Subject: First walking leg for above-knee amputees, left side

Hello,

We run a group of prosthetics workshops. People who have recently lost a leg above the knee need a first leg to learn on, while the limb is still shrinking and the fitting changes from week to week. Please design a complete above-knee leg prosthesis for the left side, from socket to shoe. We would fit about 200 a year.

Wearers weigh up to 100 kg, and the leg must pass ISO 10328 for that mass. The knee must stay straight when stood on and swing freely enough for walking at changing speeds, with the swing set by our fitter. It must bend at least 120 degrees for kneeling. If someone drops on to the bent knee, the leg must not break. We can't count on charging, so nothing may need power.

The complete leg should weigh 3.6 kg. At the knee it may be at most 60 mm wide, to go under ordinary trousers. It must stay on a limb that loses volume. It will see sweat, rain, -10 to 40 °C and about a million steps.

Our fitters need to tilt the socket and the foot by at least 6 degrees each way and to turn both. They stock standard four-sided pyramid couplings with M8 set screws, 30 mm tube and M10 foot bolts, and the leg must accept these, so that a better knee or foot can follow later.

We send a scan of each limb. The first wearer's thigh stands 10 degrees forward, his sound knee turns 484 mm above the floor, and he wears size 43 shoes with a 10 mm heel rise.

We aim at a making cost of 1,500 euros, without the shoe.

Regards,
Workshop purchasing

## Design

**What 100 kg does to a knee**

The wearer puts about 1,000 N on the leg. The hardest moment is toe-off, when that load stands under the ball of the foot, 123 mm ahead of the knee axis: 1,000 N x 0.123 m = 123 N m. I rate the knee at 125 N m against its straight stop, and at the same figure against its bent stop, for kneeling. The shin below sees the same load 121 mm ahead of its axis.

In swing the needs are small: a few newton metres, rising with walking speed. So the end stops carry the wearer, and a separate device controls the swing.

**Straight by alignment, swinging on oil**

A locked knee would be safe to stand on, but it can't swing. A four-bar knee gives more stability, at the price of more axles and links, and the cost aim speaks against it. I choose one axis, set 5 mm behind the line from the hip to the ankle. The body weight then presses the knee straight with about 1,000 N x 0.005 m = 5 N m.

For the swing, a friction brake is cheapest, but it resists a slow and a fast step with the same torque. An oil damper's resistance grows with speed, which changing speeds need. Beside the 30 mm tube, its 29.5 mm body would use up the whole 60 mm of width before any wall is added. It therefore stands above the tube, inside the knee frame, which is 51 mm wide.

The rest is a modular chain: socket, threaded connector, pyramid joint, knee, tube, pyramid joint, foot. A one-piece shell leg would leave nothing to realign as the limb changes.

**The head and its two stops**

The knee head is one investment casting in stainless steel 420, with the pyramid, the damper's crank and two stop ears. It is hardened, since set screws press on the pyramid. It turns in lined bushes on a 12 mm axle.

In extension a polyurethane pad meets the frame's front wall 17 mm above the axis. The force is 125 / 0.017 = 7.4 kN, or 18 MPa on the pad's 406 mm². The same force bends the axle to about 240 MPa (3.7 kN a side on an 11 mm lever), which suits hardened 420. It presses the cheeks' seats with about 58 MPa. The axle is pressed into both cheeks, with a circlip behind it.

At 137° the ears land flat on the backs of the cheeks, 29 mm below the axis: 4.3 kN on about 61 mm², 70 to 75 MPa. Small polyurethane plugs meet them about 1.5° earlier.

**A frame that holds a damper and grips a tube**

The frame is a deep box, open at the top and partly at the back. Investment casting in A356 would be cheaper, but toe-off asks up to 115 MPa of the frame. The static proof load of ISO 10328 is about twice my 1,000 N and asks 230, where A356 yields at about 200. I therefore have the frame milled from 7075-T6, which in so thick a block yields at about 440 MPa and breaks at about 520. The standard's ultimate load, over three times mine, asks 350 to 400. The price is a 1.7 kg block (52 x 56 x 203 mm), most of which becomes chips. A long cutter, leaning 2° back, clears the room for the damper from the top.

The tube enters 30 mm. A 3 mm slit runs up to an 8 mm hole 43 mm above the M5 clamp screw, so the ring can close. I estimate that it slips at about 80 N m; ISO 10328 asks for 50.

**Oil, pressure and a fall**

The crank is 18 mm long and the damper's bore 20 mm. Two needles set bending and straightening separately, and a screwdriver reaches them through a window in the frame. Over the last 8° before straight a split ring on the piston closes the easy way out and cushions the stop.

If the wearer drops on the bent knee, a sprung ball opens at 90 bar. Near straight the lever is 16.3 mm, so the knee gives way at 9 MPa x 314 mm² x 0.0163 m = 46 N m. At 105 bar the liner's 0.8 mm wall sees about 137 MPa.

The rod displaces 1.23 cm³, taken up by a sprung plunger. Cooling 19 cm³ of oil from 20 to -10 °C takes about 19 x 0.0007 x 30 = 0.4 cm³; the plunger holds 0.75 in reserve. Warming to 40 °C adds about 0.3 cm³; with the rod fully in, the plunger has room for over 1.1.

A spring under the piston helps to straighten the knee with 58 N x 0.0163 m = 0.9 N m. Its lever falls to nothing at 107°, so with the knee at 90° it pushes a seated wearer's shin with only about 0.7 N m. It must be shot peened, because it works at every step; the model doesn't ask for that yet.

**Tube, ankle and foot**

The tube is 6061-T6 with a 2.5 mm wall. At toe-off it bends to 121 N m / 1,363 mm³ = 89 MPa. Its outside is turned to one size all along, so it fits wherever the fitter cuts it. The lower receiver is bonded on.

A carbon spring foot would return more energy, but the cost aim decides for a stiff keel of phenolic laminate in moulded rubber, with a soft heel wedge. Belting under the keel runs on into the toes and takes the pull when they bend. A cast steel adapter carries the lower pyramid and is held by the M10 bolt.

**A socket that is never the same twice**

No two sockets are alike, so a mould has no second use. Each is printed in nylon 12 from the scan, 5 mm thick, in one piece with the block that takes the connector. The block is hollow round a solid core, to save mass. Nylon creeps, so four M6 screws clamp only metal: flange, spacers and nut bars, bedded in epoxy. Casting tape closes the outside.

The connector is milled from 7075-T6, with an M36 x 1.5 thread for turning the socket and a pinch screw to hold it.

A suction socket would lose its seal as the limb shrinks. Suspension is a neoprene hip belt whose cuff is cut short, so that the socket stretches it by 12% and it grips. I estimate 150 N of grip against 80 N in swing.

**Putting it together and looking after it**

The damper is built, filled under vacuum and closed on the bench. It is pinned to the head, and both go down into the frame; then come the washers, the lower pin and the axle. The foot gets its adapter and shoe, the tube its receiver. The knee is clamped on the tube, and the socket set on the knee's pyramid. Alignment, toe-out and needles are set during walking trials, and the screws then locked. A damper that needs oil must come out of the frame. There are no cables or hoses; the oil stays inside the damper.

**Check against the request**

The model that follows doesn't have the changes named below yet. The stronger collar, the knee's brake, the clamp's bore and the spring's shot peening must be in it before any leg is released.

- 100 kg and ISO 10328: missed. The tightest piece is the connector's collar, estimated at 460 MPa with its screw tight, where the alloy yields at about 500. The collar needs a stronger section or metal, worked out for the standard's static proof load, which is about twice my 1,000 N, and for its ultimate load, which is over three times. The whole leg has then to be tested.
- Knee straight when stood on: missed. It relies on alignment and the wearer's hip. There is no stance control, so a knee loaded while bent gives way. It needs a brake that the wearer's weight closes; its torque and its room within the 60 mm have to be worked out, and it costs weight and money.
- Swing at changing speeds, set by the fitter: to be tested.
- Bend of 120°: met, 137°.
- Drop on the bent knee: to be tested, with the brake in place. The fall closes it, so it must slip before anything breaks.
- No power: met.
- 3.6 kg: missed. I estimate 4.1 kg; the socket with its fittings and wrap is the heaviest group. The changes above add to it. Titanium couplings would save part of the excess at a higher price: do you want them, and how far over 3.6 kg may the leg be?
- 60 mm at the knee: 51 mm without the brake, to be checked again with it.
- Staying on a shrinking limb: to be tested. The belt is the only suspension.
- Sweat and rain, -10 to 40 °C: the oil reserve covers the cold, and the plunger's spare travel the heat; corrosion and damping in the cold are to be tested.
- A million steps: to be tested, with the damper's extension spring shot peened.
- Tilt of 6°: met, 7° in any direction at both joints, counted as the total tilt; full tilt forward and sideways at once is more than they allow. Turning: met, by the socket's thread and the tube clamp.
- Stocked couplings and bolt: met, with four-sided pyramids and M8 set screws at both joints and an M10 foot bolt. Stocked 30 mm tube: missed, since the clamp is bored for a tube turned to 29.97 mm. The bore must follow the largest tube you stock, and the clamp's grip be worked out again for the smallest: what do your tubes measure?
- First wearer's thigh angle, knee height and shoe: met, at 10°, 484 mm and size 43 with a 10 mm heel rise.
- 200 a year at 1,500 euros: not costed. Every piece has to be priced for 200 legs a year, the brake included, before release. The cast head, the plain foot and the single axis serve it; the milled frame costs more than a cast one.

design.py (build123d, millimetres) builds the pieces and their assembly, and ends with product, the parts list, where each made piece names the folder of its shop programs. Its other words: bodies: what moves as one, the first standing still; joins: how the copies of a body hold; joints: a tree, each at 0 in the pose drawn; after: joints that move first; holds_by: the pair that keeps a setting, or hand, or load; lifted: off the floor for this move; flexible: thin and springy; stops: copies that meet at the end of a range; loops: pins that close a linkage; springs: their two ends; cables: drawn only; order: each copy with the way it comes from, and how far; show: about six seconds of the product at work; comes_out: pulls right out; tube: a soft hose that may be pinched shut; flexes: a piece that bends as the hinge; bends: pressed aside as the other moves; carries: the load of its use; yearly: how many are made in a year; spec: the ratings, loads, sizes and flows of such a product; turn: leaves its place by turning; drives: what moves each axis; tolerances: datums, sizes and fits that matter, by piece. Part 1 of 3:

FILE: design.py
"""Modular above-knee leg prosthesis for the left side: hip belt, ischial socket, single-axis hydraulic knee, shin tube and solid-ankle foot in a shoe.
x points forward, y to the outer side, z up; the shin tube stands on the z axis."""
import functools
import math
from bisect import bisect

from build123d import *


# ---------------------------------------------------------------- axes
ANKLE_Z = 71  # centre of the foot's dome
TOE_OUT = 6.5
KNEE_X, KNEE_Z = -2, 484  # 5 mm behind the line from hip to ankle, so that the wearer's weight holds the knee straight
KNEE_FLEXION, SWING = 137, 60
ALIGNMENT, SLACK_TWIST = 7, 5  # tilt of a pyramid joint each way, and its twist between slack screws
FOOT_FLEXURE, FLEXURE_AT = 7, (70, 0, 35)  # the keel rocks so far each way in the foot's rubber, about this point
WEARER_KG, KNEE_TORQUE = 100, 125  # what the knee must bear, in N m: at toe-off the wearer's weight stands 123 mm ahead of its axis; the damper controls the swing only, with about 7 N m
RELIEF_BAR, OIL_BAR = 90, 105  # the damper's relief valve opens at the first, and passes a knee that drops at 400 degrees a second at the second
PRESS, LEAD_IN = 0.03, 0.4  # the interference of a pressed pin; the chamfer at a bore's mouth
DRIVER_SLOT, SLOT_DEEP = 1.5, 1.5  # in pivot pin and needles

# ---------------------------------------------------------------- socket
SOCKET_AT, SOCKET_FLEXION = (44, 0, 577), 10
SOCKET_WALL = 5
SOCKET_FULLNESS = 2.3
# height, then the outside's distance from the axis: back, front, inner side, outer side, and the flare of the ischial wing
SOCKET = [(0, 16, 12, 12, 12, 0), (4, 28, 23, 23, 23, 0), (12, 39, 36, 34, 34, 0), (25, 50, 50, 45, 45, 0), (45, 60, 66, 55, 55, 0), (70, 67, 82, 62, 62, 0), (110, 71, 99, 68, 70, 0),
          (160, 79, 107, 73, 76, 0), (205, 83, 106, 76, 80, 2), (245, 82, 100, 77, 82, 7), (270, 82, 101, 79, 83, 19), (300, 77, 110, 81, 82, 32), (335, 70, 106, 81, 79, 39), (385, 63, 96, 81, 73, 41)]
WING_AT, WING_SPREAD = 208, 27
# angle from the front toward the outer side, height of the brim
BRIM = [(0, 303), (30, 324), (55, 350), (80, 373), (105, 365), (130, 338), (155, 296), (180, 264), (192, 269), (203, 297), (217, 312), (235, 296), (252, 272), (270, 260), (295, 258), (320, 266), (342, 290)]
BRIM_BLEND = 215  # above this height the sections rise toward the brim
SOCKET_IN_BED = Rot(-25, 0, 0)  # the piece's own frame: it is printed lying slanted, being longer than the bed is deep
PULL_HOLE = (55, 50, 22)  # angle, height and diameter: the air leaves here, and the limb is drawn in by its sock
PAD_THICK, PAD_BED, PAD_LAYER = 2.5, 0.15, 1.2  # over the brim; glue; the second layer on the wing
# from and to which angle, how much thicker, and how far down each side of the wall
PAD_STRIPS = {"inner": (185, 303, 0, 8), "outer": (303, 545, 0.6, 10), "wing": (197, 262, 0, 2)}

# ---------------------------------------------------------------- belt, for sockets 500 to 580 round
NEOPRENE, TAPE_THICK, BELT_EASE, CUFF_BITE = 3, 1, 0.15, 0.1
CUFF_STRETCH = 0.12  # the cuff is cut short, and the socket stretches it by this share: 48 N round it, and its bare rubber side grips with 150 N
SEAM_ALLOWANCE = 6
CUFF = (113, 247)  # heights on the socket
CUFF_TAPES = {"hem": (113, 119), "band": (207, 232), "binding": (235, 247)}
CUFF_SEAM = (-48, -40)  # the edges of the tape on the seam that closes the cuff
HIP_PANEL = (0, 28, 396)  # back edge, front edge, top
STRAP_END = 226  # a strap's surface runs down to here
# sections of a strap: start x, y and direction, height of the fold, how far it stands off the wall there, distance of the tucked-in end from the start at four heights, from the top down
REAR_STRAP = [(8, -14, 82, 397, 4.5, 72, 50, 27, 8), (8, -14, 98, 396, 4.5, 72, 50, 27, 8), (8, -14, 114, 379, 4.5, 70, 52, 29, 8), (8, -14, 131, 358, 4.5, 68, 53, 31, 8),
              (8, -14, 148, 333, 4.5, 66, 54, 33, 8), (8, -14, 165, 302, 4.5, 65, 54, 35, 8), (8, -14, 182, 282, 4.5, 66, 55, 37, 8)]
FRONT_STRAP = [(20, 4, -4, 327, 4.5, 60, 15, 6, 4), (20, 4, 14, 338, 4.5, 58, 20, 9, 5), (20, 4, 34, 356, 4.5, 54, 26, 14, 7), (20, 4, 52, 366, 4.5, 52, 28, 18, 9),
               (20, 4, 68, 376, 4.5, 52, 28, 20, 10), (20, 4, 83, 392, 4.5, 53, 28, 20, 10), (20, 4, 98, 400, 4.5, 55, 28, 20, 10)]
GROIN_STRAP = [(0, -44, 0, 314, 12, 70, 43, 32, 28), (0, -24, 0, 321, 12, 68, 33, 23, 22), (0, -2, 0, 330, 10, 72, 27, 15, 16), (0, 20, 0, 339, 6, 76, 29, 15, 14)]
STRAP_BACK, STRAP_SEAM, STRAP_EDGE = -8, 12, -36  # y of the rear strap's back edge, of the seam between front and groin strap, of the groin strap's free edge
BINDING = 10  # the tape along a strap's edge
# the band that goes round the waist to the hook patch lies folded in the socket: width, its lowest and highest fold, inner radius of a fold, runs
WAIST_W, WAIST_LOW, WAIST_HIGH, WAIST_FOLD, WAIST_RUNS = 50, 45, 190, 4, 4
WAIST_AT, WAIST_TURN = (18, -12), 15  # where it is sewn to the groin strap's end
HOOK_PATCH = ((-52, -5, 252), (-12, 55, 312))
LOOP_TAPE = 140  # on the waist band's free end; any part of it closes on the hook patch, and holds 200 N in shear

# ---------------------------------------------------------------- the socket's distal block, connector and wrap
WRAP_Z, WRAP_UNDER, WRAP_THICK, WRAP_LAP = 550, 2.5, 1, 0.7  # underside, thickness there, thickness at the top, one turn of tape
WRAP_CENTRE = (18, -6)
WRAP_FULLNESS, CORNERS_AT, CORNER_SPREAD = 2.6, (222, 140), 24
# height, then the distance from the centre: back, front, inner side, outer side, and the swells of the rear inner and the rear outer corner
DISTAL = [(552.5, 47, 32, 41, 43, 13, 9), (555, 49, 35, 45, 47, 14, 8), (561, 53, 39, 50, 52, 15, 5), (570, 58, 44, 54, 55, 16, 2), (582, 60, 50, 56, 56, 16, 0), (596, 57, 55, 56, 56, 12, 0), (620, 55, 60, 55, 56, 7, 0),
          (650, 52, 60, 55, 56, 3, 0), (725, 45, 58, 55, 56, 0, 0)]
DISTAL_TOP, DISTAL_SKIN = 72, 2.5  # the block is printed with the socket and reaches this far up it; it is hollow round a solid core
DISTAL_LEAST = 1.8  # the least distance from the socket's own wall to the tape
POWDER_HOLES, POWDER_HOLE, CORE_BORE = [(175, 585), (250, 572), (105, 572)], 10, 28  # angle and height of each way out of the hollow
WRAP_TURNS = [((6, -66, 583), (0.2, -0.05, 1)), ((8, -64, 609), (0.25, -0.1, 1)), ((10, -65, 622), (0.34, -0.08, 1)), ((19, -66, 652), (0.3, 0, 1))]  # a point on each tape edge, and the normal of its plane
CONNECTOR_THREAD = (36, 1.5)  # standard threaded socket connector, M36 x 1.5; the receiver's thread is cut to fit it with 0.1 of play at most
CONNECTOR_D, CONNECTOR_H, CONNECTOR_BLEND = 46, 23, 10
FLANGE, FLANGE_R, FLANGE_THICK, FLANGE_PLAY = 62, 8, 6, 0.3  # it lies in a recess of the block; epoxy fills the play round it, the spacers and the nut bars
FLANGE_PITCH, FLANGE_THREAD, FLANGE_SCREW_L, FLANGE_CLEAR, FLANGE_SINK = 46, (6, 1), 25, 6.6, 13.6  # four countersunk screws draw it up to two nut bars
SPACER = (6.4, 12, 10)  # bore, outside, length: the screws clamp metal only, and the nylon bears just the wearer's load
NUT_BAR, NUT_BAR_BED = (12, 58, 5), 0.1  # the bars lie on the spacers and on a film of epoxy, in tunnels of the block
SCREW_WINDOW = 14  # the tape is trimmed off each screw's head, for the key
PINCH_X, PINCH_Z, PINCH_LUG, PINCH_FRONT = 24, 6, 9, 30  # the screw's place, and its lugs' half width and end
PINCH_CUT = (-3, 13, 2)  # a saw cut frees a quarter of the collar, and the tapped lug stays one with the flange: x and z of its end, and its width
PINCH_HOLE, PINCH_BOSS_Y, PINCH_BOSS_R = 6, 20, 10  # the cut ends in a hole through a boss
PINCH_SLIT = 4  # its floor is round
SLIT = 3
CLAMP_THREAD, CLAMP_SCREW_L, CLAMP_CLEAR, CLAMP_SEAT = (5, 0.8), 16, 5.5, 9  # the M5 screws across both slits, with their holes
PINCH_SEAT = PINCH_LUG - 1.5

# ---------------------------------------------------------------- standard prosthetic pyramid and receiver, heights from the dome's centre
DOME_R, DOME_D = 25, 40
PYRAMID, PYRAMID_H, PYRAMID_CORNERS, PYRAMID_SLOPE, PYRAMID_ROOT = 16, 12, 20, 15, 2  # the last is the radius at the foot of its faces
DOME_EDGE = math.sqrt(DOME_R**2 - (DOME_D / 2) ** 2)
PYRAMID_FOOT = math.sqrt(DOME_R**2 - (PYRAMID_CORNERS / 2) ** 2)
PYRAMID_TOP = PYRAMID_FOOT + PYRAMID_H
SET_SCREW, SET_SCREW_L, SET_SCREW_PITCH, SET_SCREW_H = 8, 14, 1.25, 6.8  # M8 x 14, flush at no tilt and still 4 mm in its thread at the full tilt; and where it bears on the pyramid
SET_SCREW_ANGLES = (0, 90, 180, 270)
SET_SCREW_IN, SET_SCREW_BACK, SET_SCREW_OUT = 900, 1260, 4320  # degrees by which one is run in and its opposite backed off for the full tilt, and to come out
SEAT_D, RECEIVER_BORE, POCKET, POCKET_R, POCKET_TOP = 35, 22, 25.5, 7, 37.5
SEAT_Z = math.sqrt(DOME_R**2 - (SEAT_D / 2) ** 2)
UPPER_SHOULDER, UPPER_TOP = 33, 45
FLARE, SLEEVE_D, SLEEVE_TOP, TUBE_SEAT = (35, 43), 32.6, 66, 41

# ---------------------------------------------------------------- shin tube and knee frame
TUBE_D, TUBE_WALL, TUBE_TOP = 30, 2.5, 338  # standard 30 mm modular tube
TUBE_BOTTOM = ANKLE_Z + TUBE_SEAT
CLAMP_Z, CLAMP_D, CLAMP_FRONT, CLAMP_W = (308, 331), 36.5, 25.5, 26
CLAMP_BORE, TUBE_TURNED = TUBE_D, TUBE_D - 0.03  # the tube is turned all along, so that it fits wherever the fitter cuts it
# the slit runs on through the frame's floor and ends in a hole, so that the screw closes the clamp on the tube and holds 80 N m
CLAMP_SCREW_AT, SLIT_END, SLIT_HOLE = (19, 6.5, 319), 362, 8
BAND_THICK = 0.4
# height, back, front, half width, fullness
FRAME = [(331, -18.5, 26.5, 19.2, 2.5), (334, -19, 28.6, 20.5, 2.5), (341, -19.1, 30.4, 21.3, 2.5), (353, -18.4, 30.2, 21.5, 2.5), (368, -18.4, 30, 22, 2.6), (400, -19.3, 30.5, 23, 2.6), (430, -20, 31.6, 24.2, 2.8),
         (465, -20.4, 33.1, 25.4, 3.2), (492, -21.6, 34, 25.6, 3.4), (502, -21.4, 33.9, 25.3, 3.4), (507, -20.6, 33.1, 24.3, 3.5), (510, -19.2, 31.4, 22.6, 3.6), (511, -18, 29.8, 21, 3.6)]
STOP_X, CUTTER_LEAN = 23.5, 2  # the inside of the front wall, which ends extension; the cutter reaches down leaning back, so that this wall grows toward the top
NOTCH_Z, NOTCH_W, NOTCH_R = 419, 26, 11  # the opening at the back
NOTCH_FLARE = 435  # from here up it is as wide as the room inside, for the damper's cap swings into it
# the room for the damper: height, back, front, and the radii of the back and front corners
HOLLOW = [(340, -14.3, 27.6, 11, 14), (406, -16.7, 25.4, 11, 12), (NOTCH_Z, -18.4, 25, 11, 11), (463, -19.9, STOP_X, 11, 5), (480, -20.6, STOP_X, 11, 3), (515, -21.9, STOP_X, 11, 3)]
HOLLOW_W = 31
CHEEK_CORNER = ((-23, 488), (-19, 504), (-4, 511.5))  # the cheeks' rounded back corner
CHEEK_GAP, CHEEK_POCKET = 32.3, (9, 468, 5.5)  # between the milled faces; their front end, lower end and corner radius
WINDOW_Z, WINDOW = 363, (15, 5.5)  # a screwdriver's way to the needles
# the flexion stop: the head's two ears land flat on the backs of the cheeks, with 75 MPa at the knee's rated torque
LAND_X, LAND_Z, LAND_RUN_OUT, LAND_R = -13, (449, 461), 8, 4
BUMPER, BUMPER_AT, BUMPER_PROUD, BUMPER_TIGHT = (2.5, 4, 4), (18.3, 455), 0.8, 0.2  # a hollow plug in each land meets the ear first: bore, outside, length; y and z

# ---------------------------------------------------------------- knee head, from the knee axis
STOP_PAD, STOP_THICK, STOP_PROUD, STOP_Z, STOP_TIGHT = (23, 18, 3), 5, 1.2, 17, 0.6  # the extension pad's pocket: width, height, corner radius; the pad is wider than it, and is pushed in and shut in by it
HEAD_W, HEAD_BODY_W, HUB_R, HEAD_BACK, HEAD_NOSE, HEAD_TOP, HEAD_CORNER = 30, 29, 10, 9.5, 4, 30, 2
HEAD_FRONT = STOP_X - KNEE_X - STOP_PROUD
HEAD_WALL, HEAD_WEB, HEAD_POCKET_FRONT = 3.5, 6, 16.5  # round and between its two side pockets
CRANK, CRANK_RISE, BOSS_R, BOSS_W, WEB_R = 18, 12, 9, 20.5, 2
CRANK_AT = Vector(-CRANK * math.cos(math.radians(CRANK_RISE)), 0, CRANK * math.sin(math.radians(CRANK_RISE)))
PYRAMID_AHEAD, DOME_RIM = 7, 2.5
EAR_W, EAR_FRONT, EAR_TOP, EAR_CLEAR, EAR_TIP = 43, -3, 32, 28, 0.8  # across both ears; they pass round the cheeks outside this radius, and end blunt
AXLE_D, AXLE_SEATS, AXLE_PRESS, AXLE_ENDS = 11.98, (11, 13), 0.025, (-23, 22.2)  # it is 12 f7, as the bushes ask; its ends are pressed into the inner and the outer cheek
AXLE_SPOT = (16, 24.4)  # a spot face round its outer seat
CIRCLIP_GROOVE, CIRCLIP_Y = (13.6, 1.1), AXLE_ENDS[1] + 0.1  # a DIN 472 circlip 13 x 1 in that seat keeps the axle in: its groove's diameter and width, and its inner flank
CIRCLIP_THICK, CIRCLIP_BACK, CIRCLIP_LUG, CIRCLIP_HOLE, CIRCLIP_GAP = 1, 1.8, 3.6, 1.5, 3.6
PULLER_THREAD, PULLER_TAP, PULLER_DRILL = (5, 0.8), 8, 10  # a screw in the axle's end draws it out of its blind seat
KNEE_BUSH, WASHER = (12, 14, 12), (12.2, 20, 1)
CRANK_PIN, CRANK_PIN_L, CRANK_BUSH = 7.98, 28, (8, 10, 10)  # the pin is 8 f7, as the bushes ask

# ---------------------------------------------------------------- damper, heights from its lower pin
PIVOT = Vector(8.3, 0, 369)
PIVOT_D, PIVOT_WAY, PIVOT_TIP, PIVOT_THREAD, PIVOT_HEAD, PIVOT_BUSH = 6, 6.3, -20, (8, 1), (15.5, 21.2), (6, 8, 6)
DAMPER_LINE = Vector(KNEE_X, 0, KNEE_Z) + CRANK_AT - PIVOT
DAMPER_LEAN = math.degrees(math.atan2(-DAMPER_LINE.X, DAMPER_LINE.Z))
STROKE = DAMPER_LINE.length - ((Vector(KNEE_X, 0, KNEE_Z) - PIVOT).length - CRANK)
BORE, ROD_D, ROD_THREAD = 20, 8, (6, 0.75)
BLOCK_D, BLOCK_LOW, BLOCK_FLOOR, BLOCK_TOP = 29.5, -5.5, 6.5, 18
TAIL_D, TAIL_END, RESERVOIR, END_CAP_THREAD, END_CAP_H, END_CAP_FLANGE = 24.5, -26, 20, (22, 0.75), 4.5, 1.2
VALVE_BOSS = (-21, 18, 5.5)  # its back face, width and top
NEEDLE_Y, NEEDLE_SEAT, NEEDLE_BORE, NEEDLE_THREAD, NEEDLE_TAP = 4.6, -6.9, 5, (6, 0.5), 5
NEEDLE_CORE, NEEDLE_CONE, NEEDLE_UNREAMED = 6.7, 0.43, (4.8, 1)  # the wide mouth runs past the keeper's hole, and a cone of 60 degrees leads the O-ring into the reamed bore
NEEDLE_LIFT, NEEDLE_OPEN, NEEDLE_LAND = 0.4, 1.2, 6.4  # its lift as set and at most, and the end of its seal's land
KEEPER_D, KEEPER_L, KEEPER_WALL, KEEPER_Z = 2, 16, 0.4, 2.6  # a spring pin across both needles' necks keeps them in
KEEPER_X = NEEDLE_SEAT - NEEDLE_OPEN - NEEDLE_LAND - KEEPER_D / 2
PORT_D, PORT_END, JET_END, RETURN_X, RETURN_D, RETURN_END = 2, 1, -4.6, -5.2, 2.2, 0.3
BLEED_D, BLEED_DROP = 1.5, 0.6  # a notch in the extension needle's seat, so that the oil on the rod side is never shut in: its drill, and how far below the jet's axis
FLEXION_PORT, EXTENSION_PORT = (-8, -3.2), (-9, NEEDLE_Y)
BALL_D, CHECK_AT, CHECK_SEAT, CHECK_D, CHECK_Z = 4, (6.2, 3.1), 3.2, 5.2, 2
# the relief valve, from the lower chamber to the reservoir: a sprung ball under a seat in the block, set on the bench by a hollow screw
RELIEF_AT, RELIEF_SEAT, RELIEF_SEAT_Z, RELIEF_BALL = (-5.7, 0), 1.4, 3.3, 2.5
RELIEF_THREAD, RELIEF_TAP, RELIEF_SCREW_L, RELIEF_KEY = (4, 0.7), 4, 2.5, 2
RELIEF_SPRING = {"wire": 0.5, "outer": 3, "active_coils": 4, "free_length": 5.66, "fitted_length": 4.3}  # 13.9 N
CHANNEL_DEEP = 2
# in the block's floor, by width and way: check to lower chamber; check to the upper chamber's gallery; lower chamber, past the relief valve, and gallery to their needles
CHANNELS = [(4, [(0, 0), (CHECK_AT[0], -CHECK_AT[1]), (4.3, -6.2), (0, 0)]), (4, [CHECK_AT, (8.8, 4.4)]), (2.5, [CHECK_AT, (10.5, 1), (9.5, 4.7), (6.9, 8), CHECK_AT]),
            (2.5, [(0, 0), RELIEF_AT, FLEXION_PORT]), (2.5, [EXTENSION_PORT, (-9.7, 4.85)])]
FILL_AT, FILL_SEAT, FILL_BALL = (6.8, -2.3), 5.4, 3  # x and z of the filling hole; its plug presses a ball on a seat this far out
FILL_THREAD, FILL_PLUG_L, FILL_TAP_END, FILL_SPOT = (4, 0.7), 4, 7.1, (5, 11.4)
PLATE_FLANGE, PLATE_H, PLATE_HOLE = 1, 2.5, 5
LINER_D, LINER_TOP, LINER_PORT, LINER_PORTS = 21.6, 69.3, 1.5, range(0, 360, 45)
BARREL_THREAD, BARREL_BORE, BARREL_TOP, BARREL_NOSE = (26, 0.75), 23.2, 76, (25, 4.6)
NOSE_PLAY, NOSE_LAND = 0.06, 1.5  # behind the barrel's O-ring a plain land closes round the nose
BARREL_BAND, BARREL_FLATS = (29, 21, 28), 27  # for a spanner: diameter, from, to; across the flats
GUIDE_SPIGOT, GUIDE_TOP, ROD_SEAL = 2, 76.5, (8, 14, 4)
CAP_D, CAP_SKIRT, CAP_TOP, WIPER = 28.6, 69, 80.5, (8, 12, 3)
PISTON_H, PISTON_LAND, PISTON_GAP = 9, 1, 1  # the gap lets the head meet the frame before the piston meets the guide
PISTON_D, PISTON_BACKING, PISTON_EDGE = BORE - 0.06, 1.5, 0.2  # the oil presses the O-ring against a close land of this length, with 0.12 of gap at most
SPRING_SPIGOT = (14.9, 2.5)  # on piston and valve plate: they hold the spring clear of the bore
# the end cushion: over the last 8 degrees a split ring on the piston has passed the liner's ports, and the oil must leave through its gap
CUSHION, CUSHION_RING, CUSHION_GAP, CUSHION_LIFT = 2.2, (17, 19.94, 1.5), 1, 0.5
CUSHION_FLANGE, CUSHION_ROOT, CUSHION_SEAT = (18.4, 1), 10, 19.4  # on the piston: above, inside and below the ring
CUSHION_HOLE, CUSHION_HOLES, CUSHION_PITCH = 2.5, 4, 13  # when the knee bends the ring lifts, and the oil passes inside it and through these
YOKE_W, YOKE_SLOT, YOKE_R, YOKE_DROP, YOKE_BRIDGE = 29, 21.2, 7, 9.7, 6.5
YOKE_WAIST = (11, 7.6, HUB_R + 0.7)  # it clears the hub: width, depth below the pin, radius
ROD_TOP, PISTON_TOP = DAMPER_LINE.length - YOKE_DROP - YOKE_BRIDGE, LINER_TOP - GUIDE_SPIGOT - PISTON_GAP
PLUNGER_H, PLUNGER_GAP = 6, 2.4  # the gap holds 0.75 cm3 of spare oil; beyond the rod's volume there is room for its growth up to 105 C
NEST_D, PLUNGER_NEST_DEEP, CAP_NEST_DEEP = 15.4, 4.5, 4
VENT_FELT = (12, 1)  # over the end cap's vents: it keeps dust out of the reservoir's bore
KEY_HOLE, KEY_DEEP, KEY_PITCH = 2, 2.5, {"piston": 10, "end cap": 8, "cap": 20}  # holes for a pin spanner, and their spacing
CORD, GROOVE_W, GROOVE_DEEP, SLIDING_DEEP = 1.5, 2, 1.22, 1.28  # O-rings are squeezed by a sixth, those that slide by an eighth
EXTENSION_SPRING = {"wire": 1.8, "outer": 19, "active_coils": 9, "free_length": 73, "fitted_length": round(PISTON_TOP - PISTON_H - BLOCK_FLOOR - PLATE_H, 2)}  # 58 N with the knee straight, 115 N at most; its ends are ground, which leaves 4 mm between the coils at full stroke
PLUNGER_SPRING = {"wire": 1.3, "outer": 15, "active_coils": 3, "free_length": 23.5,  # 0.9 bar with the knee straight
                  "fitted_length": round(BLOCK_LOW - PLUNGER_GAP - PLUNGER_H - TAIL_END - END_CAP_H + PLUNGER_NEST_DEEP + CAP_NEST_DEEP, 2)}

# ---------------------------------------------------------------- foot and shoe; x along the foot
FOOT_TOP = 82
LOZENGE, LOZENGE_END, LOZENGE_SIDE = 66, 8, 21  # the adapter's plate: length, end radius, side radius
ADAPTER_SPIGOT, FOOT_PIN_X, FOOT_PIN, FOOT_PIN_L, FOOT_PIN_WALL, FOOT_PIN_PROUD, FOOT_PIN_DEEP = (18, 13), 28, 4, 16, 0.8, 3, 11
FOOT_BOLT, FOOT_BOLT_L, FOOT_WASHER, BOLT_WELL = 10, 30, (10.5, 30, 2.5), 31  # standard M10 foot bolt
ADAPTER_TAP, ADAPTER_DRILL = 13.5, 16.2  # depths of the foot bolt's thread and of its core hole
KEEL_W, KEEL_BOSS, KEEL_SEAT, KEEL_ROOT, KEEL_INSTEP = 34, 4, 52, 6.5, 30
KEEL_BOLT_HOLE, KEEL_PIN_HOLE, KEEL_SPIGOT_DEEP = 10.5, 4.4, 14
KEEL_TIP, KEEL_UNDER, KEEL_NOSE = 132, 31, (2, 6)  # it reaches the ball of the foot, and ends round above and below
KEEL = [(-24, 78), (37, 78), (68, 52), (KEEL_TIP, 39), (KEEL_TIP, KEEL_UNDER), (49, KEEL_UNDER), (17, KEEL_SEAT), (-17, KEEL_SEAT), (-34, 58), (-34, 64), (-27, 78)]
# belting under the keel runs on into the toes: it spreads the nose's load, and takes the pull when they bend
BELTING_X, BELTING_Y, BELTING_W, BELTING_THICK = (58, 182), 3, 44, 3
TOE_PIN_X, TOE_PIN, TOE_POST = 168, 4, 7  # a stepped pin of the mould holds the belting's end
FOOT_EDGE = 3  # the radius round the foot's top
HEEL_WEDGE = [(-17, KEEL_SEAT), (-34, 58), (-75, 58), (-75, 15), (2, 15), (0, 38)]  # it fills the heel from side to side
SOLE_LINE = [(-95, 29), (-40, 27), (20, 24), (80, 19), (130, 18), (175, 23), (220, 34)]  # the sole's top: a heel rise of 10
TREAD_LINE = [(-95, 3), (-65, 0), (0, 0), (60, 0), (125, 0), (175, 6), (220, 22)]
# up the sole's side, from tread to top: share of its height, and swell; a groove runs round it
SOLE_SIDE = [(-0.2, -2), (0.15, 0.5), (0.42, 0.8), (0.52, -0.6), (0.62, 0.8), (0.9, 0.5), (1.3, -1.5)]
# place along the foot, inner side, outer side, top, fullness
FOOT = [(-63, -3, 3, 33, 2), (-61, -12, 12, 44, 2), (-56, -20, 20, 59, 2.2), (-47, -27, 27, 75, 2.4), (-33, -32, 32, 91, 2.5), (-15, -34, 34, 106, 2.6), (8, -34, 34, 113, 2.6), (30, -31, 34, 101, 2.5), (50, -29, 36, 81, 2.4),
        (72, -30, 40, 68, 2.3), (100, -33, 45, 57, 2.3), (130, -36, 47, 49, 2.4), (160, -33, 43, 46, 2.4), (182, -25, 34, 44, 2.3), (194, -16, 22, 41, 2.1), (200, -6, 10, 36, 2), (201.5, -1, 5, 33, 2)]
SHOE_THICK, SHOE_EASE, SHOE_WAIST = 3, 0.3, 15  # the last is the height of the sections' widest line
COLLAR_LINE = [(-95, 88), (-26, 88), (-12, 74), (12, 72), (36, 78), (52, 85), (220, 85)]
# the sole's outline at its top: x, y, and how far it flares at the floor
SOLE = [(-69, 0, 12), (-62, 20, 9), (-42, 35, 6), (-10, 39, 4), (30, 39, 2), (75, 45, 2), (130, 52, 2), (170, 47, 1), (197, 29, 0), (208, 2, -1), (197, -21, 0), (167, -36, 1), (130, -41, 2), (85, -36, 2), (45, -34, 1),
        (-5, -40, 3), (-42, -38, 7), (-62, -22, 11)]
LACE_D, EYELET_D = 3, 4
LACE_Y, LACE_HALF, LACE_CROSSINGS, LACE_RISE, LACE_BAR = 5, 19, (77, 94), 14, [(122, 28), (119, 5), (123, -18)]
TONGUE, TONGUE_W, TONGUE_SUNK = (40, 117), 24, 1  # it shows between the eyelet rows: from, to; width; how far under them


# ================================================================ curves and skins
def smooth(rows, at):
    """A table's row at any value of its first column, on curves that never overshoot."""
    k = min(max(bisect([row[0] for row in rows], at) - 1, 0), len(rows) - 2)

    def rate(i, column):
        sides = [(b[column] - a[column]) / (b[0] - a[0]) for a, b in zip(rows[max(i - 1, 0):i + 1], rows[max(i - 1, 0) + 1:i + 2])]
        before, after = sides[0], sides[-1]
        return 2 * before * after / (before + after) if before * after > 0 else 0

    span = rows[k + 1][0] - rows[k][0]
    t = (at - rows[k][0]) / span
    return [(1 + 2 * t) * (1 - t) ** 2 * rows[k][c] + t * (1 - t) ** 2 * span * rate(k, c) + t * t * (3 - 2 * t) * rows[k + 1][c] + t * t * (t - 1) * span * rate(k + 1, c) for c in range(1, len(rows[0]))]


def spread(start, end, count):
    return [start + (end - start) * k / (count - 1) for k in range(count)]


def levels(rows, start, end, count):
    """Heights at even steps along a table's outline: closer where the outline runs flat."""
    fine = spread(start, end, 400)
    run = [0]
    for a, b in zip(fine, fine[1:]):
        run.append(run[-1] + math.hypot(b - a, max(abs(q - p) for p, q in zip(smooth(rows, a)[:4], smooth(rows, b)[:4]))))
    return [smooth(list(zip(run, fine)), s)[0] for s in spread(0, run[-1], count)]


def way(angle):
    return Vector(math.cos(math.radians(angle)), math.sin(math.radians(angle)))


def oval_radius(angle, back, front, right, left, fullness):
    """Radius of an oval with a size of its own in each direction; fullness 2 is an ellipse."""
    x, y = math.cos(math.radians(angle)), math.sin(math.radians(angle))
    return (abs(x / (front if x > 0 else back)) ** fullness + abs(y / (left if y > 0 else right)) ** fullness) ** (-1 / fullness)


def swell(angle, at, width):
    return math.exp(-(((angle - at + 180) % 360 - 180) / width) ** 2)


def ring(points):
    return Wire([Edge.make_spline(points, periodic=True, parameters=list(range(len(points) + 1)))])


def grown(radius, angle, h, by):
    """radius(angle, h), with the surface moved outward square to itself."""
    r = radius(angle, h)
    if not by:
        return r
    lean, skew = (radius(angle, h + 0.5) - radius(angle, h - 0.5)), (radius(angle + 0.5, h) - radius(angle - 0.5, h)) / (math.radians(1) * r)
    return r + by * math.hypot(1, lean, skew)


ROUND = range(0, 360, 10)


def socket_radius(angle, h):
    *sizes, flare = smooth(SOCKET, h)
    return oval_radius(angle, *sizes, SOCKET_FULLNESS) + flare * swell(angle, WING_AT, WING_SPREAD)


def sheet_through(rings):
    return Shell.make_loft(rings).faces()


def closed(*faces):
    """The solid that these faces shut in."""
    return Solid(Shell([face for group in faces for face in (group if isinstance(group, list) else [group])])).fix()


def socket_rings(by, low, high):
    """Sections of the socket's outside between two heights, moved outward."""
    return [ring([way(a) * grown(socket_radius, a, h, by) + (0, 0, h) for a in ROUND]) for h in levels(SOCKET, low, high, max(round((high - low) / 10), 4))]


def to_socket(start, along):
    """Distance from a point inside the socket to its outside."""
    near, far = 0, 160
    for _ in range(16):
        p = start + along * ((near + far) / 2)
        inside = p.Z > 0 and math.hypot(p.X, p.Y) < socket_radius(math.degrees(math.atan2(p.Y, p.X)), p.Z)
        near, far = ((near + far) / 2, far) if inside else (near, (near + far) / 2)
    return near


def brim_plane(angle):
    """The plane across the brim: origin in the middle of the wall's edge, x out of the wall, y up."""
    def middle(a, h):
        return way(a) * grown(socket_radius, a, h, -SOCKET_WALL / 2) + (0, 0, h)

    def height(a):
        return smooth([(turn + b, h) for turn in (-360, 0, 360) for b, h in BRIM], a % 360)[0]

    here = middle(angle, height(angle))
    along = (middle(angle + 4, height(angle + 4)) - middle(angle - 4, height(angle - 4))).normalized()
    out = along.cross(middle(angle, height(angle) - 2) - middle(angle, height(angle) - 8)).normalized()
    return Plane(here, x_dir=out, z_dir=-along)


def strap_grid(rows):
    """Points on a strap's underside, section by section: up the outside of the socket, over the brim and down into it."""
    table, grid = [(k, *row) for k, row in enumerate(rows)], []
    for k in spread(0, len(rows) - 1, 2 * len(rows) - 1):
        x, y, angle, fold, off, *tucked = smooth(table, k)
        start, along = Vector(x, y), way(angle)
        lift = [(STRAP_END, BELT_EASE), (CUFF[1], BELT_EASE), (CUFF[1] + 5 * off, off), (500, off)]
        leg = [(to_socket(start + (0, 0, h), along) + smooth(lift, h)[0], h) for h in spread(STRAP_END, fold - 13, 7)]
        over = [(leg[-1][0] - 4, fold - 3), (leg[-1][0] - 13, fold)]
        down = zip(tucked, spread(fold - 8, STRAP_END, 4))
        line = Edge.make_spline([start + along * r + (0, 0, h) for r, h in (*leg, *over, *down)])
        grid.append((along, [line @ t for t in spread(0, 1, 41)]))
    return grid


def strap_lines(rows, by):
    """A strap's sections, moved off its underside square to the surface."""
    grid, lines = strap_grid(rows), []
    for i, (along, points) in enumerate(grid):
        before, after, moved = grid[max(i - 1, 0)][1], grid[min(i + 1, len(grid) - 1)][1], []
        for j, p in enumerate(points):
            run = points[min(j + 1, len(points) - 1)] - points[max(j - 1, 0)]
            flat = along.cross(Vector(0, 0, 1)).cross(run).normalized() * -1
            moved.append(p + flat * (by / abs(run.cross(after[j] - before[j]).normalized().dot(flat))))
        lines.append(Edge.make_spline(moved, parameters=list(range(len(moved)))))
    return lines


def strap_layer(rows, under, thick):
    pairs = zip(strap_lines(rows, under), strap_lines(rows, under + thick))
    return Solid.make_loft([Wire([a, Edge.make_line(a @ 1, b @ 1), b, Edge.make_line(b @ 0, a @ 0)]) for a, b in pairs])


def between(low, high):
    return Solid.make_box(*(b - a for a, b in zip(low, high)), Plane(low))


def half_section(points):
    """The half section of a turned shape from (diameter, height) points; a third number is the radius of the arc that ends there."""
    corners = [(0, points[0][1]), *points, (0, points[-1][1])]
    with BuildSketch(Plane.XZ) as section:
        with BuildLine():
            for a, b in zip(corners, corners[1:] + corners[:1]):
                ends = (a[0] / 2, a[1]), (b[0] / 2, b[1])
                if len(b) > 2:
                    RadiusArc(*ends, -b[2])
                elif math.dist(*ends) > 1e-6:
                    Line(*ends)
        make_face()
    return section.sketch


def bore(d, plane, start, end):
    """Cuts a plain hole along a plane's normal."""
    add(Solid.make_cylinder(d / 2, end - start, plane.offset(start)), mode=Mode.SUBTRACT)


def lead_in(d, mouth):
    """Chamfers a hole's mouth; the plane's normal points out of the hole."""
    add(Solid.make_cone(d / 2 - LEAD_IN, d / 2 + LEAD_IN, 2 * LEAD_IN, mouth.offset(-2 * LEAD_IN)), mode=Mode.SUBTRACT)


def clamp_holes(slit, seat):
    """A clamp screw's way: tapped beyond the slit, clear before it, and sunk for its head."""
    bore(CLAMP_THREAD[0], slit, -20, 0)
    bore(CLAMP_CLEAR, slit, 0, seat)
    bore(CLAMP_SEAT, slit, seat, 20)


def groove(d, d_over, start, end):
    """Cuts a ring between two diameters and two heights."""
    add(Solid.make_cylinder(max(d, d_over) / 2, end - start, Plane.XY.offset(start)) - Solid.make_cylinder(min(d, d_over) / 2, end - start, Plane.XY.offset(start)), mode=Mode.SUBTRACT)


def plain(d, low, high, edge=0.3):
    """The profile of a round with both edges broken."""
    return [(d - 2 * edge, low), (d, low + edge), (d, high - edge), (d - 2 * edge, high)]


SOCKET_PLACE = Pos(SOCKET_AT) * Rot(0, -SOCKET_FLEXION, 0)


@functools.cache
def distal_radius(angle, z):
    """What the tape is wound on: the distal block, and the socket where that stands out further."""
    socket = Plane(SOCKET_PLACE)
    start = socket.to_local_coords(Vector(*WRAP_CENTRE, z))
    along = socket.to_local_coords(Vector(*WRAP_CENTRE, z) + way(angle)) - start
    sizes = smooth(DISTAL, z)
    a = oval_radius(angle, *sizes[:4], WRAP_FULLNESS) + sum(corner * swell(angle, at, CORNER_SPREAD) for corner, at in zip(sizes[4:], CORNERS_AT))
    b = to_socket(start, along) + DISTAL_LEAST
    return max(a, b) + max(6 - abs(a - b), 0) ** 2 / 24  # the two run into each other over 6 mm


def wrap_point(angle, z, by):
    sag = WRAP_UNDER * max(1 - (z - DISTAL[0][0]) / 20, 0) ** 2 if by > 0 else 0
    return way(angle) * (distal_radius(angle, z) + by) + (*WRAP_CENTRE, z - sag)


def wrap_edge(plane, by):
    """The heights, all round, at which a plane cuts the tape."""
    heights = []
    for a in ROUND:
        z = plane.origin.Z
        for _ in range(12):
            z = round(z - 0.85 * (wrap_point(a, z, by) - plane.origin).dot(plane.z_dir), 4)
        heights.append(z)
    return heights


def wrap_rings(by, low, high, count):
    """Sections of the tape from one edge to the next; with no lower edge, from the underside on."""
    shares = spread(0, 1, count) if low else [t * (0.2 + 0.8 * t) for t in spread(0, 1, count)]
    low = low or [DISTAL[0][0]] * len(high)
    return [ring([wrap_point(a, z0 + (z1 - z0) * t, by) for a, z0, z1 in zip(ROUND, low, high)]) for t in shares]


def flat_ring(plane, heights, by):
    points = [wrap_point(a, z, by) for a, z in zip(ROUND, heights)]
    return ring([p - plane.z_dir * (p - plane.origin).dot(plane.z_dir) for p in points])


def distal_rings():
    plane = Plane(SOCKET_PLACE).offset(DISTAL_TOP)
    edge = wrap_edge(plane, 0)
    return [*wrap_rings(0, None, edge, 22)[:-1], flat_ring(plane, edge, 0)]


# ================================================================ socket, belt and wrap
CONNECTOR_AT = (KNEE_X + PYRAMID_AHEAD, 0)
FLANGE_SEAT = DISTAL[0][0] + FLANGE_THICK
FLANGE_SCREWS = [(x * FLANGE_PITCH / 2, y * FLANGE_PITCH / 2) for x in (1, -1) for y in (1, -1)]
NUT_BARS = [Pos(CONNECTOR_AT[0] + x * FLANGE_PITCH / 2, CONNECTOR_AT[1], FLANGE_SEAT + SPACER[2]) for x in (1, -1)]
PULL_WAY = Plane(SOCKET_PLACE * Location(Plane((0, 0, PULL_HOLE[1]), z_dir=way(PULL_HOLE[0]))))


def flange_outline(play):
    with BuildSketch() as outline:
        RectangleRounded(FLANGE + 2 * play, FLANGE + 2 * play, FLANGE_R + play)
    return outline.sketch


def distal_hollows():
    """The room between the block's skin, its core and the socket's wall, and the bore up the core; the powder runs out of both."""
    floor, top = DISTAL[0][0] + 2 * DISTAL_SKIN, wrap_edge(Plane(SOCKET_PLACE).offset(DISTAL_TOP - 2 * DISTAL_SKIN), 0)
    rows = [[(a, floor + (z - floor) * t) for a, z in zip(ROUND, top)] for t in (s * (0.2 + 0.8 * s) for s in spread(0, 1, 14))]
    skin = [ring([way(a) * (min(distal_radius(a, z), distal_radius(a, z - DISTAL_SKIN)) - DISTAL_SKIN) + (*WRAP_CENTRE, z) for a, z in row]) for row in rows]
    lid = Plane(SOCKET_PLACE).offset(DISTAL_TOP - DISTAL_SKIN)
    skin.append(flat_ring(lid, wrap_edge(lid, -DISTAL_SKIN), -DISTAL_SKIN))
    wall = [SOCKET_PLACE * section for section in socket_rings(0, 0, DISTAL_TOP)]
    with BuildPart() as hollows:
        add(closed(Face(skin[0]), sheet_through(skin), Face(skin[-1])))
        extrude(Pos(*CONNECTOR_AT, DISTAL[0][0]) * flange_outline(DISTAL_SKIN), 2 * DISTAL_TOP, mode=Mode.SUBTRACT)
        add(Solid.make_cylinder(CORE_BORE / 2, DISTAL_TOP, Plane((*CONNECTOR_AT, DISTAL[0][0]))))
        add(closed(Face(wall[0]), sheet_through(wall), Face(wall[-1])), mode=Mode.SUBTRACT)
    return hollows.part


def make_socket():
    angles = range(0, 360, 5)
    brim = [brim_plane(a) for a in angles]

    def side(by, low, count):
        edge = [p.origin + p.x_dir * (by + SOCKET_WALL / 2) for p in brim]
        level = [ring([way(a) * grown(socket_radius, a, h, by) + (0, 0, h) for a in angles]) for h in levels(SOCKET, low, BRIM_BLEND, count)]
        rising = [[(a + (math.degrees(math.atan2(p.Y, p.X)) - a + 180) % 360 * t - 180 * t, BRIM_BLEND + (p.Z - BRIM_BLEND) * t) for a, p in zip(angles, edge)] for t in spread(0, 1, 11)[1:-1]]
        return [SOCKET_PLACE * section for section in (*level, *(ring([way(a) * grown(socket_radius, a, h, by) + (0, 0, h) for a, h in row]) for row in rising), ring(edge))]

    block, outside, inside = distal_rings(), side(0, DISTAL_TOP, 14), side(-SOCKET_WALL, SOCKET_WALL, 24)
    with BuildPart() as socket:
        add(closed(Face(block[0]), sheet_through(block), Face(block[-1], [outside[0]]), sheet_through(outside), sheet_through([outside[-1], inside[-1]]), sheet_through(inside), Face(inside[0])))
        add(distal_hollows(), mode=Mode.SUBTRACT)
        extrude(Pos(*CONNECTOR_AT, DISTAL[0][0]) * flange_outline(FLANGE_PLAY), FLANGE_THICK, mode=Mode.SUBTRACT)
        for x, y in FLANGE_SCREWS:
            screw = Plane((CONNECTOR_AT[0] + x, CONNECTOR_AT[1] + y, DISTAL[0][0]))
            bore(SPACER[1] + FLANGE_PLAY, screw, 0, FLANGE_THICK + SPACER[2])
            bore(FLANGE_CLEAR, screw, 0, FLANGE_SCREW_L + 1)
        wide, long, high = NUT_BAR
        for place in NUT_BARS:  # the tunnels open to the outer side
            add(place * between((-wide / 2 - FLANGE_PLAY, -long / 2 - FLANGE_PLAY, -NUT_BAR_BED), (wide / 2 + FLANGE_PLAY, long, high + FLANGE_PLAY)), mode=Mode.SUBTRACT)
        for angle, z in POWDER_HOLES:
            reach = distal_radius(angle, z)
            bore(POWDER_HOLE, Plane((*WRAP_CENTRE, z), z_dir=way(angle)), reach - 3 * DISTAL_SKIN, reach + 2 * DISTAL_SKIN)
        bore(PULL_HOLE[2], PULL_WAY, 0, 100)
    with BuildPart() as slanted:
        add(SOCKET_IN_BED * socket.part)
    return slanted.part


def pad_section(slot, thick, deep):
    """A U over a wall that fills its slot."""
    with BuildSketch() as section:
        with Locations((0, (thick - deep) / 2)):
            Rectangle(slot + 2 * thick, deep + thick)
        fillet(section.vertices().group_by(Axis.Y)[-1], slot / 2 + thick - 0.6)
        fillet(section.vertices().group_by(Axis.Y)[0], thick - 0.6)
        with Locations((0, PAD_BED)):
            Rectangle(slot, 2 * deep, align=(Align.CENTER, Align.MAX), mode=Mode.SUBTRACT)
    return section.sketch


def layer_section(slot, thick, deep):
    """A second layer over the round top of such a U."""
    with BuildSketch() as section:
        for by, mode in ((PAD_BED + PAD_LAYER, Mode.ADD), (PAD_BED, Mode.SUBTRACT)):
            with Locations((0, thick + by)):
                RectangleRounded(slot + 2 * (thick + by), 30, slot / 2 + thick - 0.6 + by, align=(Align.CENTER, Align.MAX), mode=mode)
        with Locations((0, -deep)):
            Rectangle(30, 30, align=(Align.CENTER, Align.MIN), mode=Mode.INTERSECT)
    return section.sketch


def make_rim_pad(strip):
    start, end, more, deep = PAD_STRIPS[strip]
    section = (layer_section if strip == "wing" else pad_section)(SOCKET_WALL + 2 * PAD_BED, PAD_THICK + more, deep)
    with BuildPart() as pad:
        loft([brim_plane(a) * section.face() for a in spread(start + 0.05, end - 0.05, round((end - start) / 4))])
    return pad.part

def make_sleeve(under, thick, low, high):
    """A ring of cloth round the socket."""
    inside, outside = socket_rings(under, low, high), socket_rings(under + thick, low, high)
    with BuildPart() as sleeve:
        add(closed(sheet_through(outside), sheet_through(inside), *(Face(outside[k], [inside[k]]) for k in (0, -1))))
    return sleeve.part


def make_belt_cuff():
    return make_sleeve(-CUFF_BITE, NEOPRENE, *CUFF)


def make_cuff_tape(which):
    return make_sleeve(NEOPRENE - CUFF_BITE, TAPE_THICK, *CUFF_TAPES[which])


def make_cuff_seam():
    with BuildPart() as seam:
        add(make_sleeve(NEOPRENE - CUFF_BITE, TAPE_THICK, CUFF_TAPES["hem"][1], CUFF_TAPES["band"][0]))
        add(between((-150, CUFF_SEAM[0], 0), (0, CUFF_SEAM[1], CUFF[1])), mode=Mode.INTERSECT)
    return seam.part


HIP_ROWS = [(x, 20, 90, HIP_PANEL[2] + 32, 4.5, 30, 30, 30, 30) for x in spread(HIP_PANEL[0] - 10, HIP_PANEL[1] + 10, 3)]
# each panel of the belt: its surface, what lies under it, its thickness, and the corners between which it is cut
BELT_PANELS = {
    "Hip panel": (HIP_ROWS, 0, NEOPRENE, (HIP_PANEL[0], 62, CUFF[1]), (HIP_PANEL[1], 150, HIP_PANEL[2])),
    "Rear strap": (REAR_STRAP, 0, NEOPRENE, (-150, STRAP_BACK, CUFF[1]), (HIP_PANEL[0], 150, 450)),
    "Front strap": (FRONT_STRAP, 0, NEOPRENE, (HIP_PANEL[1], STRAP_SEAM, CUFF[1]), (150, 150, 450)),
    "Groin strap": (GROIN_STRAP, 0, NEOPRENE, (-20, STRAP_EDGE, CUFF[1]), (150, STRAP_SEAM, 450)),
    "Rear binding": (REAR_STRAP, NEOPRENE, TAPE_THICK, (HIP_PANEL[0] - BINDING, STRAP_BACK, CUFF[1]), (HIP_PANEL[0], 150, 450)),
    "Front binding": (FRONT_STRAP, NEOPRENE, TAPE_THICK, (HIP_PANEL[1], STRAP_SEAM, CUFF[1]), (HIP_PANEL[1] + BINDING, 150, 450)),
    "Groin binding": (GROIN_STRAP, NEOPRENE, TAPE_THICK, (-20, STRAP_EDGE, CUFF[1]), (150, STRAP_EDGE + BINDING, 450)),
    "Hook patch": (REAR_STRAP, NEOPRENE, TAPE_THICK, *HOOK_PATCH),
}


def make_belt_panel(name):
    rows, under, thick, low, high = BELT_PANELS[name]
    with BuildPart() as panel:
        add(strap_layer(rows, under, thick))
        add(between(low, high), mode=Mode.INTERSECT)
    return panel.part


WAIST_LEGS = [CUFF[1] - WAIST_LOW, *[WAIST_HIGH - WAIST_LOW] * (WAIST_RUNS - 1)]
WAIST_PITCH = 2 * WAIST_FOLD + NEOPRENE


def make_waist_band():
    """It hangs from its seam at z = 0, and folds toward the back."""
    with BuildPart() as band:
        with BuildSketch(Plane.XZ):
            with BuildLine():
                here = (0, 0)
                for k, leg in enumerate(WAIST_LEGS):
                    run = Line(here, (here[0], here[1] - leg * (-1) ** k))
                    if k < WAIST_RUNS - 1:
                        here = tuple(TangentArc(run @ 1, run @ 1 - (WAIST_PITCH, 0), tangent=run % 1) @ 1)[:2]
            trace(line_width=NEOPRENE)
        extrude(amount=WAIST_W / 2, both=True)
    return band.part


def make_loop_tape():
    with BuildPart() as tape:
        Box(TAPE_THICK, WAIST_W, LOOP_TAPE, align=(Align.MAX, Align.CENTER, Align.MAX))
    return tape.part


def collar_outline(play):
    with BuildSketch() as outline:
        Circle(CONNECTOR_D / 2)
        Rectangle(PINCH_FRONT, 2 * PINCH_LUG, align=(Align.MIN, Align.CENTER))
        with Locations((PINCH_CUT[0], PINCH_BOSS_Y)):
            Circle(PINCH_BOSS_R)
        fillet(outline.vertices().group_by(Axis.X)[-1], 1.5)
        fillet([v for v in outline.vertices() if abs(v.center().length - CONNECTOR_D / 2) < 0.01], CONNECTOR_BLEND)
        offset(amount=play)
    return outline.sketch


COLLAR_H = CONNECTOR_H - FLANGE_THICK


def make_connector():
    cut_x, cut_z, wide = PINCH_CUT
    with BuildPart() as connector:
        extrude(collar_outline(0), COLLAR_H)
        add(between((cut_x, 0, cut_z - wide / 2), (FLANGE, FLANGE, cut_z + wide / 2)), mode=Mode.SUBTRACT)
        bore(PINCH_HOLE, side_plane(cut_x, cut_z), 0, FLANGE)
        add(between((0, -PINCH_SLIT / 2, 0), (FLANGE, PINCH_SLIT / 2, cut_z)), mode=Mode.SUBTRACT)
        bore(PINCH_SLIT, Plane((0, 0, cut_z), z_dir=(1, 0, 0)), 0, FLANGE)
        clamp_holes(Plane((PINCH_X, 0, PINCH_Z), z_dir=(0, 1, 0)), PINCH_SEAT)
        extrude(Pos(0, 0, COLLAR_H) * flange_outline(0), FLANGE_THICK)
        bore(CONNECTOR_THREAD[0], Plane.XY, 0, CONNECTOR_H)
        lead_in(CONNECTOR_THREAD[0], Plane.YX)
        for x, y in FLANGE_SCREWS:
            under = Plane((x, y, COLLAR_H))
            bore(FLANGE_CLEAR, under, 0, FLANGE_THICK)
            add(Solid.make_cone(FLANGE_SINK / 2, FLANGE_CLEAR / 2, (FLANGE_SINK - FLANGE_CLEAR) / 2, under), mode=Mode.SUBTRACT)
    return connector.part


def make_nut_bar():
    with BuildPart() as bar:
        Box(*NUT_BAR, align=(Align.CENTER, Align.CENTER, Align.MIN))
        for y in (FLANGE_PITCH / 2, -FLANGE_PITCH / 2):
            bore(FLANGE_THREAD[0], Plane((0, y, 0)), 0, NUT_BAR[2])
    return bar.part


def make_wrap():
    top = Plane(SOCKET_PLACE).offset(CUFF[0])
    edges = [wrap_edge(plane, WRAP_THICK) for plane in (*(Plane(point, z_dir=normal) for point, normal in WRAP_TURNS), top)]
    turns = [wrap_rings(WRAP_THICK + (len(WRAP_TURNS) - k) * WRAP_LAP, low, high, 7 if low else 12) for k, (low, high) in enumerate(zip([None, *edges], edges))]
    turns[-1][-1] = flat_ring(top, edges[-1], WRAP_THICK)
    steps = [sheet_through([below[-1], above[0]]) for below, above in zip(turns, turns[1:])]  # each turn of tape lies on the next
    on_block, on_socket = distal_rings(), [SOCKET_PLACE * section for section in socket_rings(BELT_EASE, DISTAL_TOP, CUFF[0])]
    with BuildPart() as wrap:
        add(closed(Face(turns[0][0]), *map(sheet_through, turns), *steps, Face(turns[-1][-1], [on_socket[-1]]), sheet_through(on_socket), Face(on_block[-1], [on_socket[0]]), sheet_through(on_block), Face(on_block[0])))
        with BuildSketch(Plane((*CONNECTOR_AT, WRAP_Z - 1))):
            add(collar_outline(0.3))
            with Locations(FLANGE_SCREWS):
                Circle(SCREW_WINDOW / 2)
        extrude(amount=WRAP_UNDER + 2, mode=Mode.SUBTRACT)  # the tape goes round the collar and the screws' heads
        bore(PULL_HOLE[2], PULL_WAY, 0, 100)
    return wrap.part


# ================================================================ pyramids and receivers
DOME = [(DOME_D, DOME_EDGE), (PYRAMID_CORNERS, PYRAMID_FOOT, DOME_R), (PYRAMID_CORNERS, PYRAMID_TOP - 0.5), (PYRAMID_CORNERS - 1, PYRAMID_TOP)]
SEAT = [(SEAT_D, SEAT_Z), (RECEIVER_BORE, math.sqrt(DOME_R**2 - (RECEIVER_BORE / 2) ** 2), DOME_R)]


def pyramid_flanks():
    """What is missing from the round stub: four faces that lean outward, each with a round root."""
    slope = math.radians(PYRAMID_SLOPE)
    deep = (PYRAMID_H + 0.2) * math.cos(slope) - (PYRAMID_CORNERS - PYRAMID) / 2 * math.sin(slope)  # its floor just grazes the dome
    with BuildPart() as flanks:
        for angle in SET_SCREW_ANGLES:
            with BuildSketch(Plane.XZ.rotated((0, 0, angle))) as flank:
                with Locations(Pos(PYRAMID / 2, PYRAMID_TOP) * Rot(0, 0, -PYRAMID_SLOPE) * Pos(0, -deep)):
                    RectangleRounded(PYRAMID, 2 * PYRAMID_H, PYRAMID_ROOT, align=(Align.MIN, Align.MIN))
            extrude(amount=PYRAMID, both=True)
    return flanks.part


def dome_with_pyramid(profile):
    with BuildPart() as dome:
        revolve(half_section(profile), Axis.Z)
        add(pyramid_flanks(), mode=Mode.SUBTRACT)
    return dome.part


def set_screw_plane(angle):
    """Origin where a set screw bears on the pyramid, z outward along the screw."""
    tip = way(angle) * (PYRAMID / 2 - (PYRAMID_H - SET_SCREW_H) * math.tan(math.radians(PYRAMID_SLOPE))) + (0, 0, PYRAMID_FOOT + SET_SCREW_H)
    return Plane(tip, x_dir=way(angle + 90), z_dir=way(angle) - (0, 0, math.tan(math.radians(PYRAMID_SLOPE))))


def pocket_outline():
    with BuildSketch() as outline:
        RectangleRounded(POCKET, POCKET, POCKET_R)
    return outline.sketch


def make_receiver(outside, inside):
    with BuildPart() as receiver:
        revolve(half_section(outside), Axis.Z)
        revolve(half_section(inside), Axis.Z, mode=Mode.SUBTRACT)
        extrude(pocket_outline(), POCKET_TOP, mode=Mode.SUBTRACT)
        for angle in SET_SCREW_ANGLES:
            bore(SET_SCREW, set_screw_plane(angle), 0, 20)
    return receiver.part


UPPER_RELIEF = (CONNECTOR_THREAD[0] - 2.2, UPPER_SHOULDER, UPPER_SHOULDER + 2.5)
UPPER_OUTSIDE = [(DOME_D - 1.6, SEAT_Z), (DOME_D, SEAT_Z + 0.8), (DOME_D, UPPER_SHOULDER - 0.3), (DOME_D - 0.6, UPPER_SHOULDER), (CONNECTOR_THREAD[0], UPPER_SHOULDER), (CONNECTOR_THREAD[0], UPPER_TOP - 1), (CONNECTOR_THREAD[0] - 2, UPPER_TOP)]
UPPER_INSIDE = [*SEAT, (RECEIVER_BORE, UPPER_TOP)]
LOWER_OUTSIDE = [(DOME_D - 1.6, SEAT_Z), (DOME_D, SEAT_Z + 0.8), (DOME_D, FLARE[0]), (SLEEVE_D, FLARE[1]), (SLEEVE_D, SLEEVE_TOP - 0.3), (SLEEVE_D - 0.6, SLEEVE_TOP)]
LOWER_INSIDE = [*SEAT, (RECEIVER_BORE, TUBE_SEAT), (TUBE_D + 0.1, TUBE_SEAT), (TUBE_D + 0.1, SLEEVE_TOP - 0.4), (TUBE_D + 0.9, SLEEVE_TOP)]


def make_upper_receiver():
    with BuildPart() as receiver:
        add(make_receiver(UPPER_OUTSIDE, UPPER_INSIDE))
        groove(UPPER_RELIEF[0], DOME_D, *UPPER_RELIEF[1:])
    return receiver.part


def make_lower_receiver():
    return make_receiver(LOWER_OUTSIDE, LOWER_INSIDE)


def lozenge(inset):
    with BuildSketch() as outline:
        side, end, reach = LOZENGE_SIDE - inset, LOZENGE_END - inset, LOZENGE / 2 - LOZENGE_END
        slant = math.degrees(math.acos((side - end) / reach))
        Circle(side)
        for x in (1, -1):
            with Locations((x * reach, 0)):
                Circle(end)
            near, far = way(slant) * side, way(slant) * end + (reach, 0)
            Polygon(*[(x * p.X, y * p.Y) for p, y in ((near, 1), (near, -1), (far, -1), (far, 1))][::x], align=None)
    return outline.sketch


ADAPTER_UNDER = FOOT_TOP - ANKLE_Z
ADAPTER_END = ADAPTER_UNDER - ADAPTER_SPIGOT[1]
ADAPTER_SPIGOT_PROFILE = [(ADAPTER_SPIGOT[0] - 1.2, ADAPTER_END), (ADAPTER_SPIGOT[0] - 0.1, ADAPTER_END + 0.55), (ADAPTER_SPIGOT[0] - 0.1, ADAPTER_UNDER)]


def make_foot_adapter():
    with BuildPart() as adapter:
        extrude(Pos(0, 0, ADAPTER_UNDER) * lozenge(0), DOME_EDGE - ADAPTER_UNDER)
        revolve(half_section(ADAPTER_SPIGOT_PROFILE), Axis.Z)
        add(dome_with_pyramid(DOME))
        bore(FOOT_BOLT, Plane.XY, ADAPTER_END, ADAPTER_END + ADAPTER_TAP)
        bore(FOOT_BOLT - 1.5, Plane.XY, ADAPTER_END, ADAPTER_END + ADAPTER_DRILL)
        bore(FOOT_PIN, Plane((FOOT_PIN_X, 0, 0)), 0, DOME_R)
    return adapter.part


def make_shin_tube():
    with BuildPart() as tube:
        with BuildSketch():
            Circle(TUBE_TURNED / 2)
            Circle(TUBE_D / 2 - TUBE_WALL, mode=Mode.SUBTRACT)
        extrude(amount=TUBE_TOP - TUBE_BOTTOM)
        chamfer(tube.edges().filter_by(GeomType.CIRCLE).sort_by(SortBy.RADIUS)[-2:], LEAD_IN)
    return tube.part


# ================================================================ knee
def side_plane(x, z):
    """A plane through a cross axis; its normal points to the outer side."""
    return Plane((x, 0, z), x_dir=(1, 0, 0), z_dir=(0, 1, 0))


def clamp_outline(grow):
    with BuildSketch() as outline:
        Circle(CLAMP_D / 2 + grow)
        rise = CLAMP_W / 2 - 3
        lean = math.degrees(math.atan2(rise, CLAMP_FRONT - 3) + math.acos((CLAMP_D / 2 - 3) / math.hypot(CLAMP_FRONT - 3, rise)))
        touch, front = way(lean) * (CLAMP_D / 2 + grow), CLAMP_FRONT + grow
        corner = touch.Y - (front - touch.X) / math.tan(math.radians(lean))
        Polygon((touch.X, -touch.Y), (front, -corner), (front, corner), (touch.X, touch.Y), align=None)
        fillet(outline.vertices().group_by(Axis.X)[-1], 3 + grow)
    return outline.sketch


def frame_skin():
    sections = []
    for z in levels(FRAME, FRAME[0][0], FRAME[-1][0], 56):
        back, front, half, fullness = smooth(FRAME, z)
        sections.append(ring([way(a) * oval_radius(a, (front - back) / 2, (front - back) / 2, half, half, fullness) + ((front + back) / 2, 0, z) for a in range(180, 540, 10)]))
    return Solid.make_loft(sections)
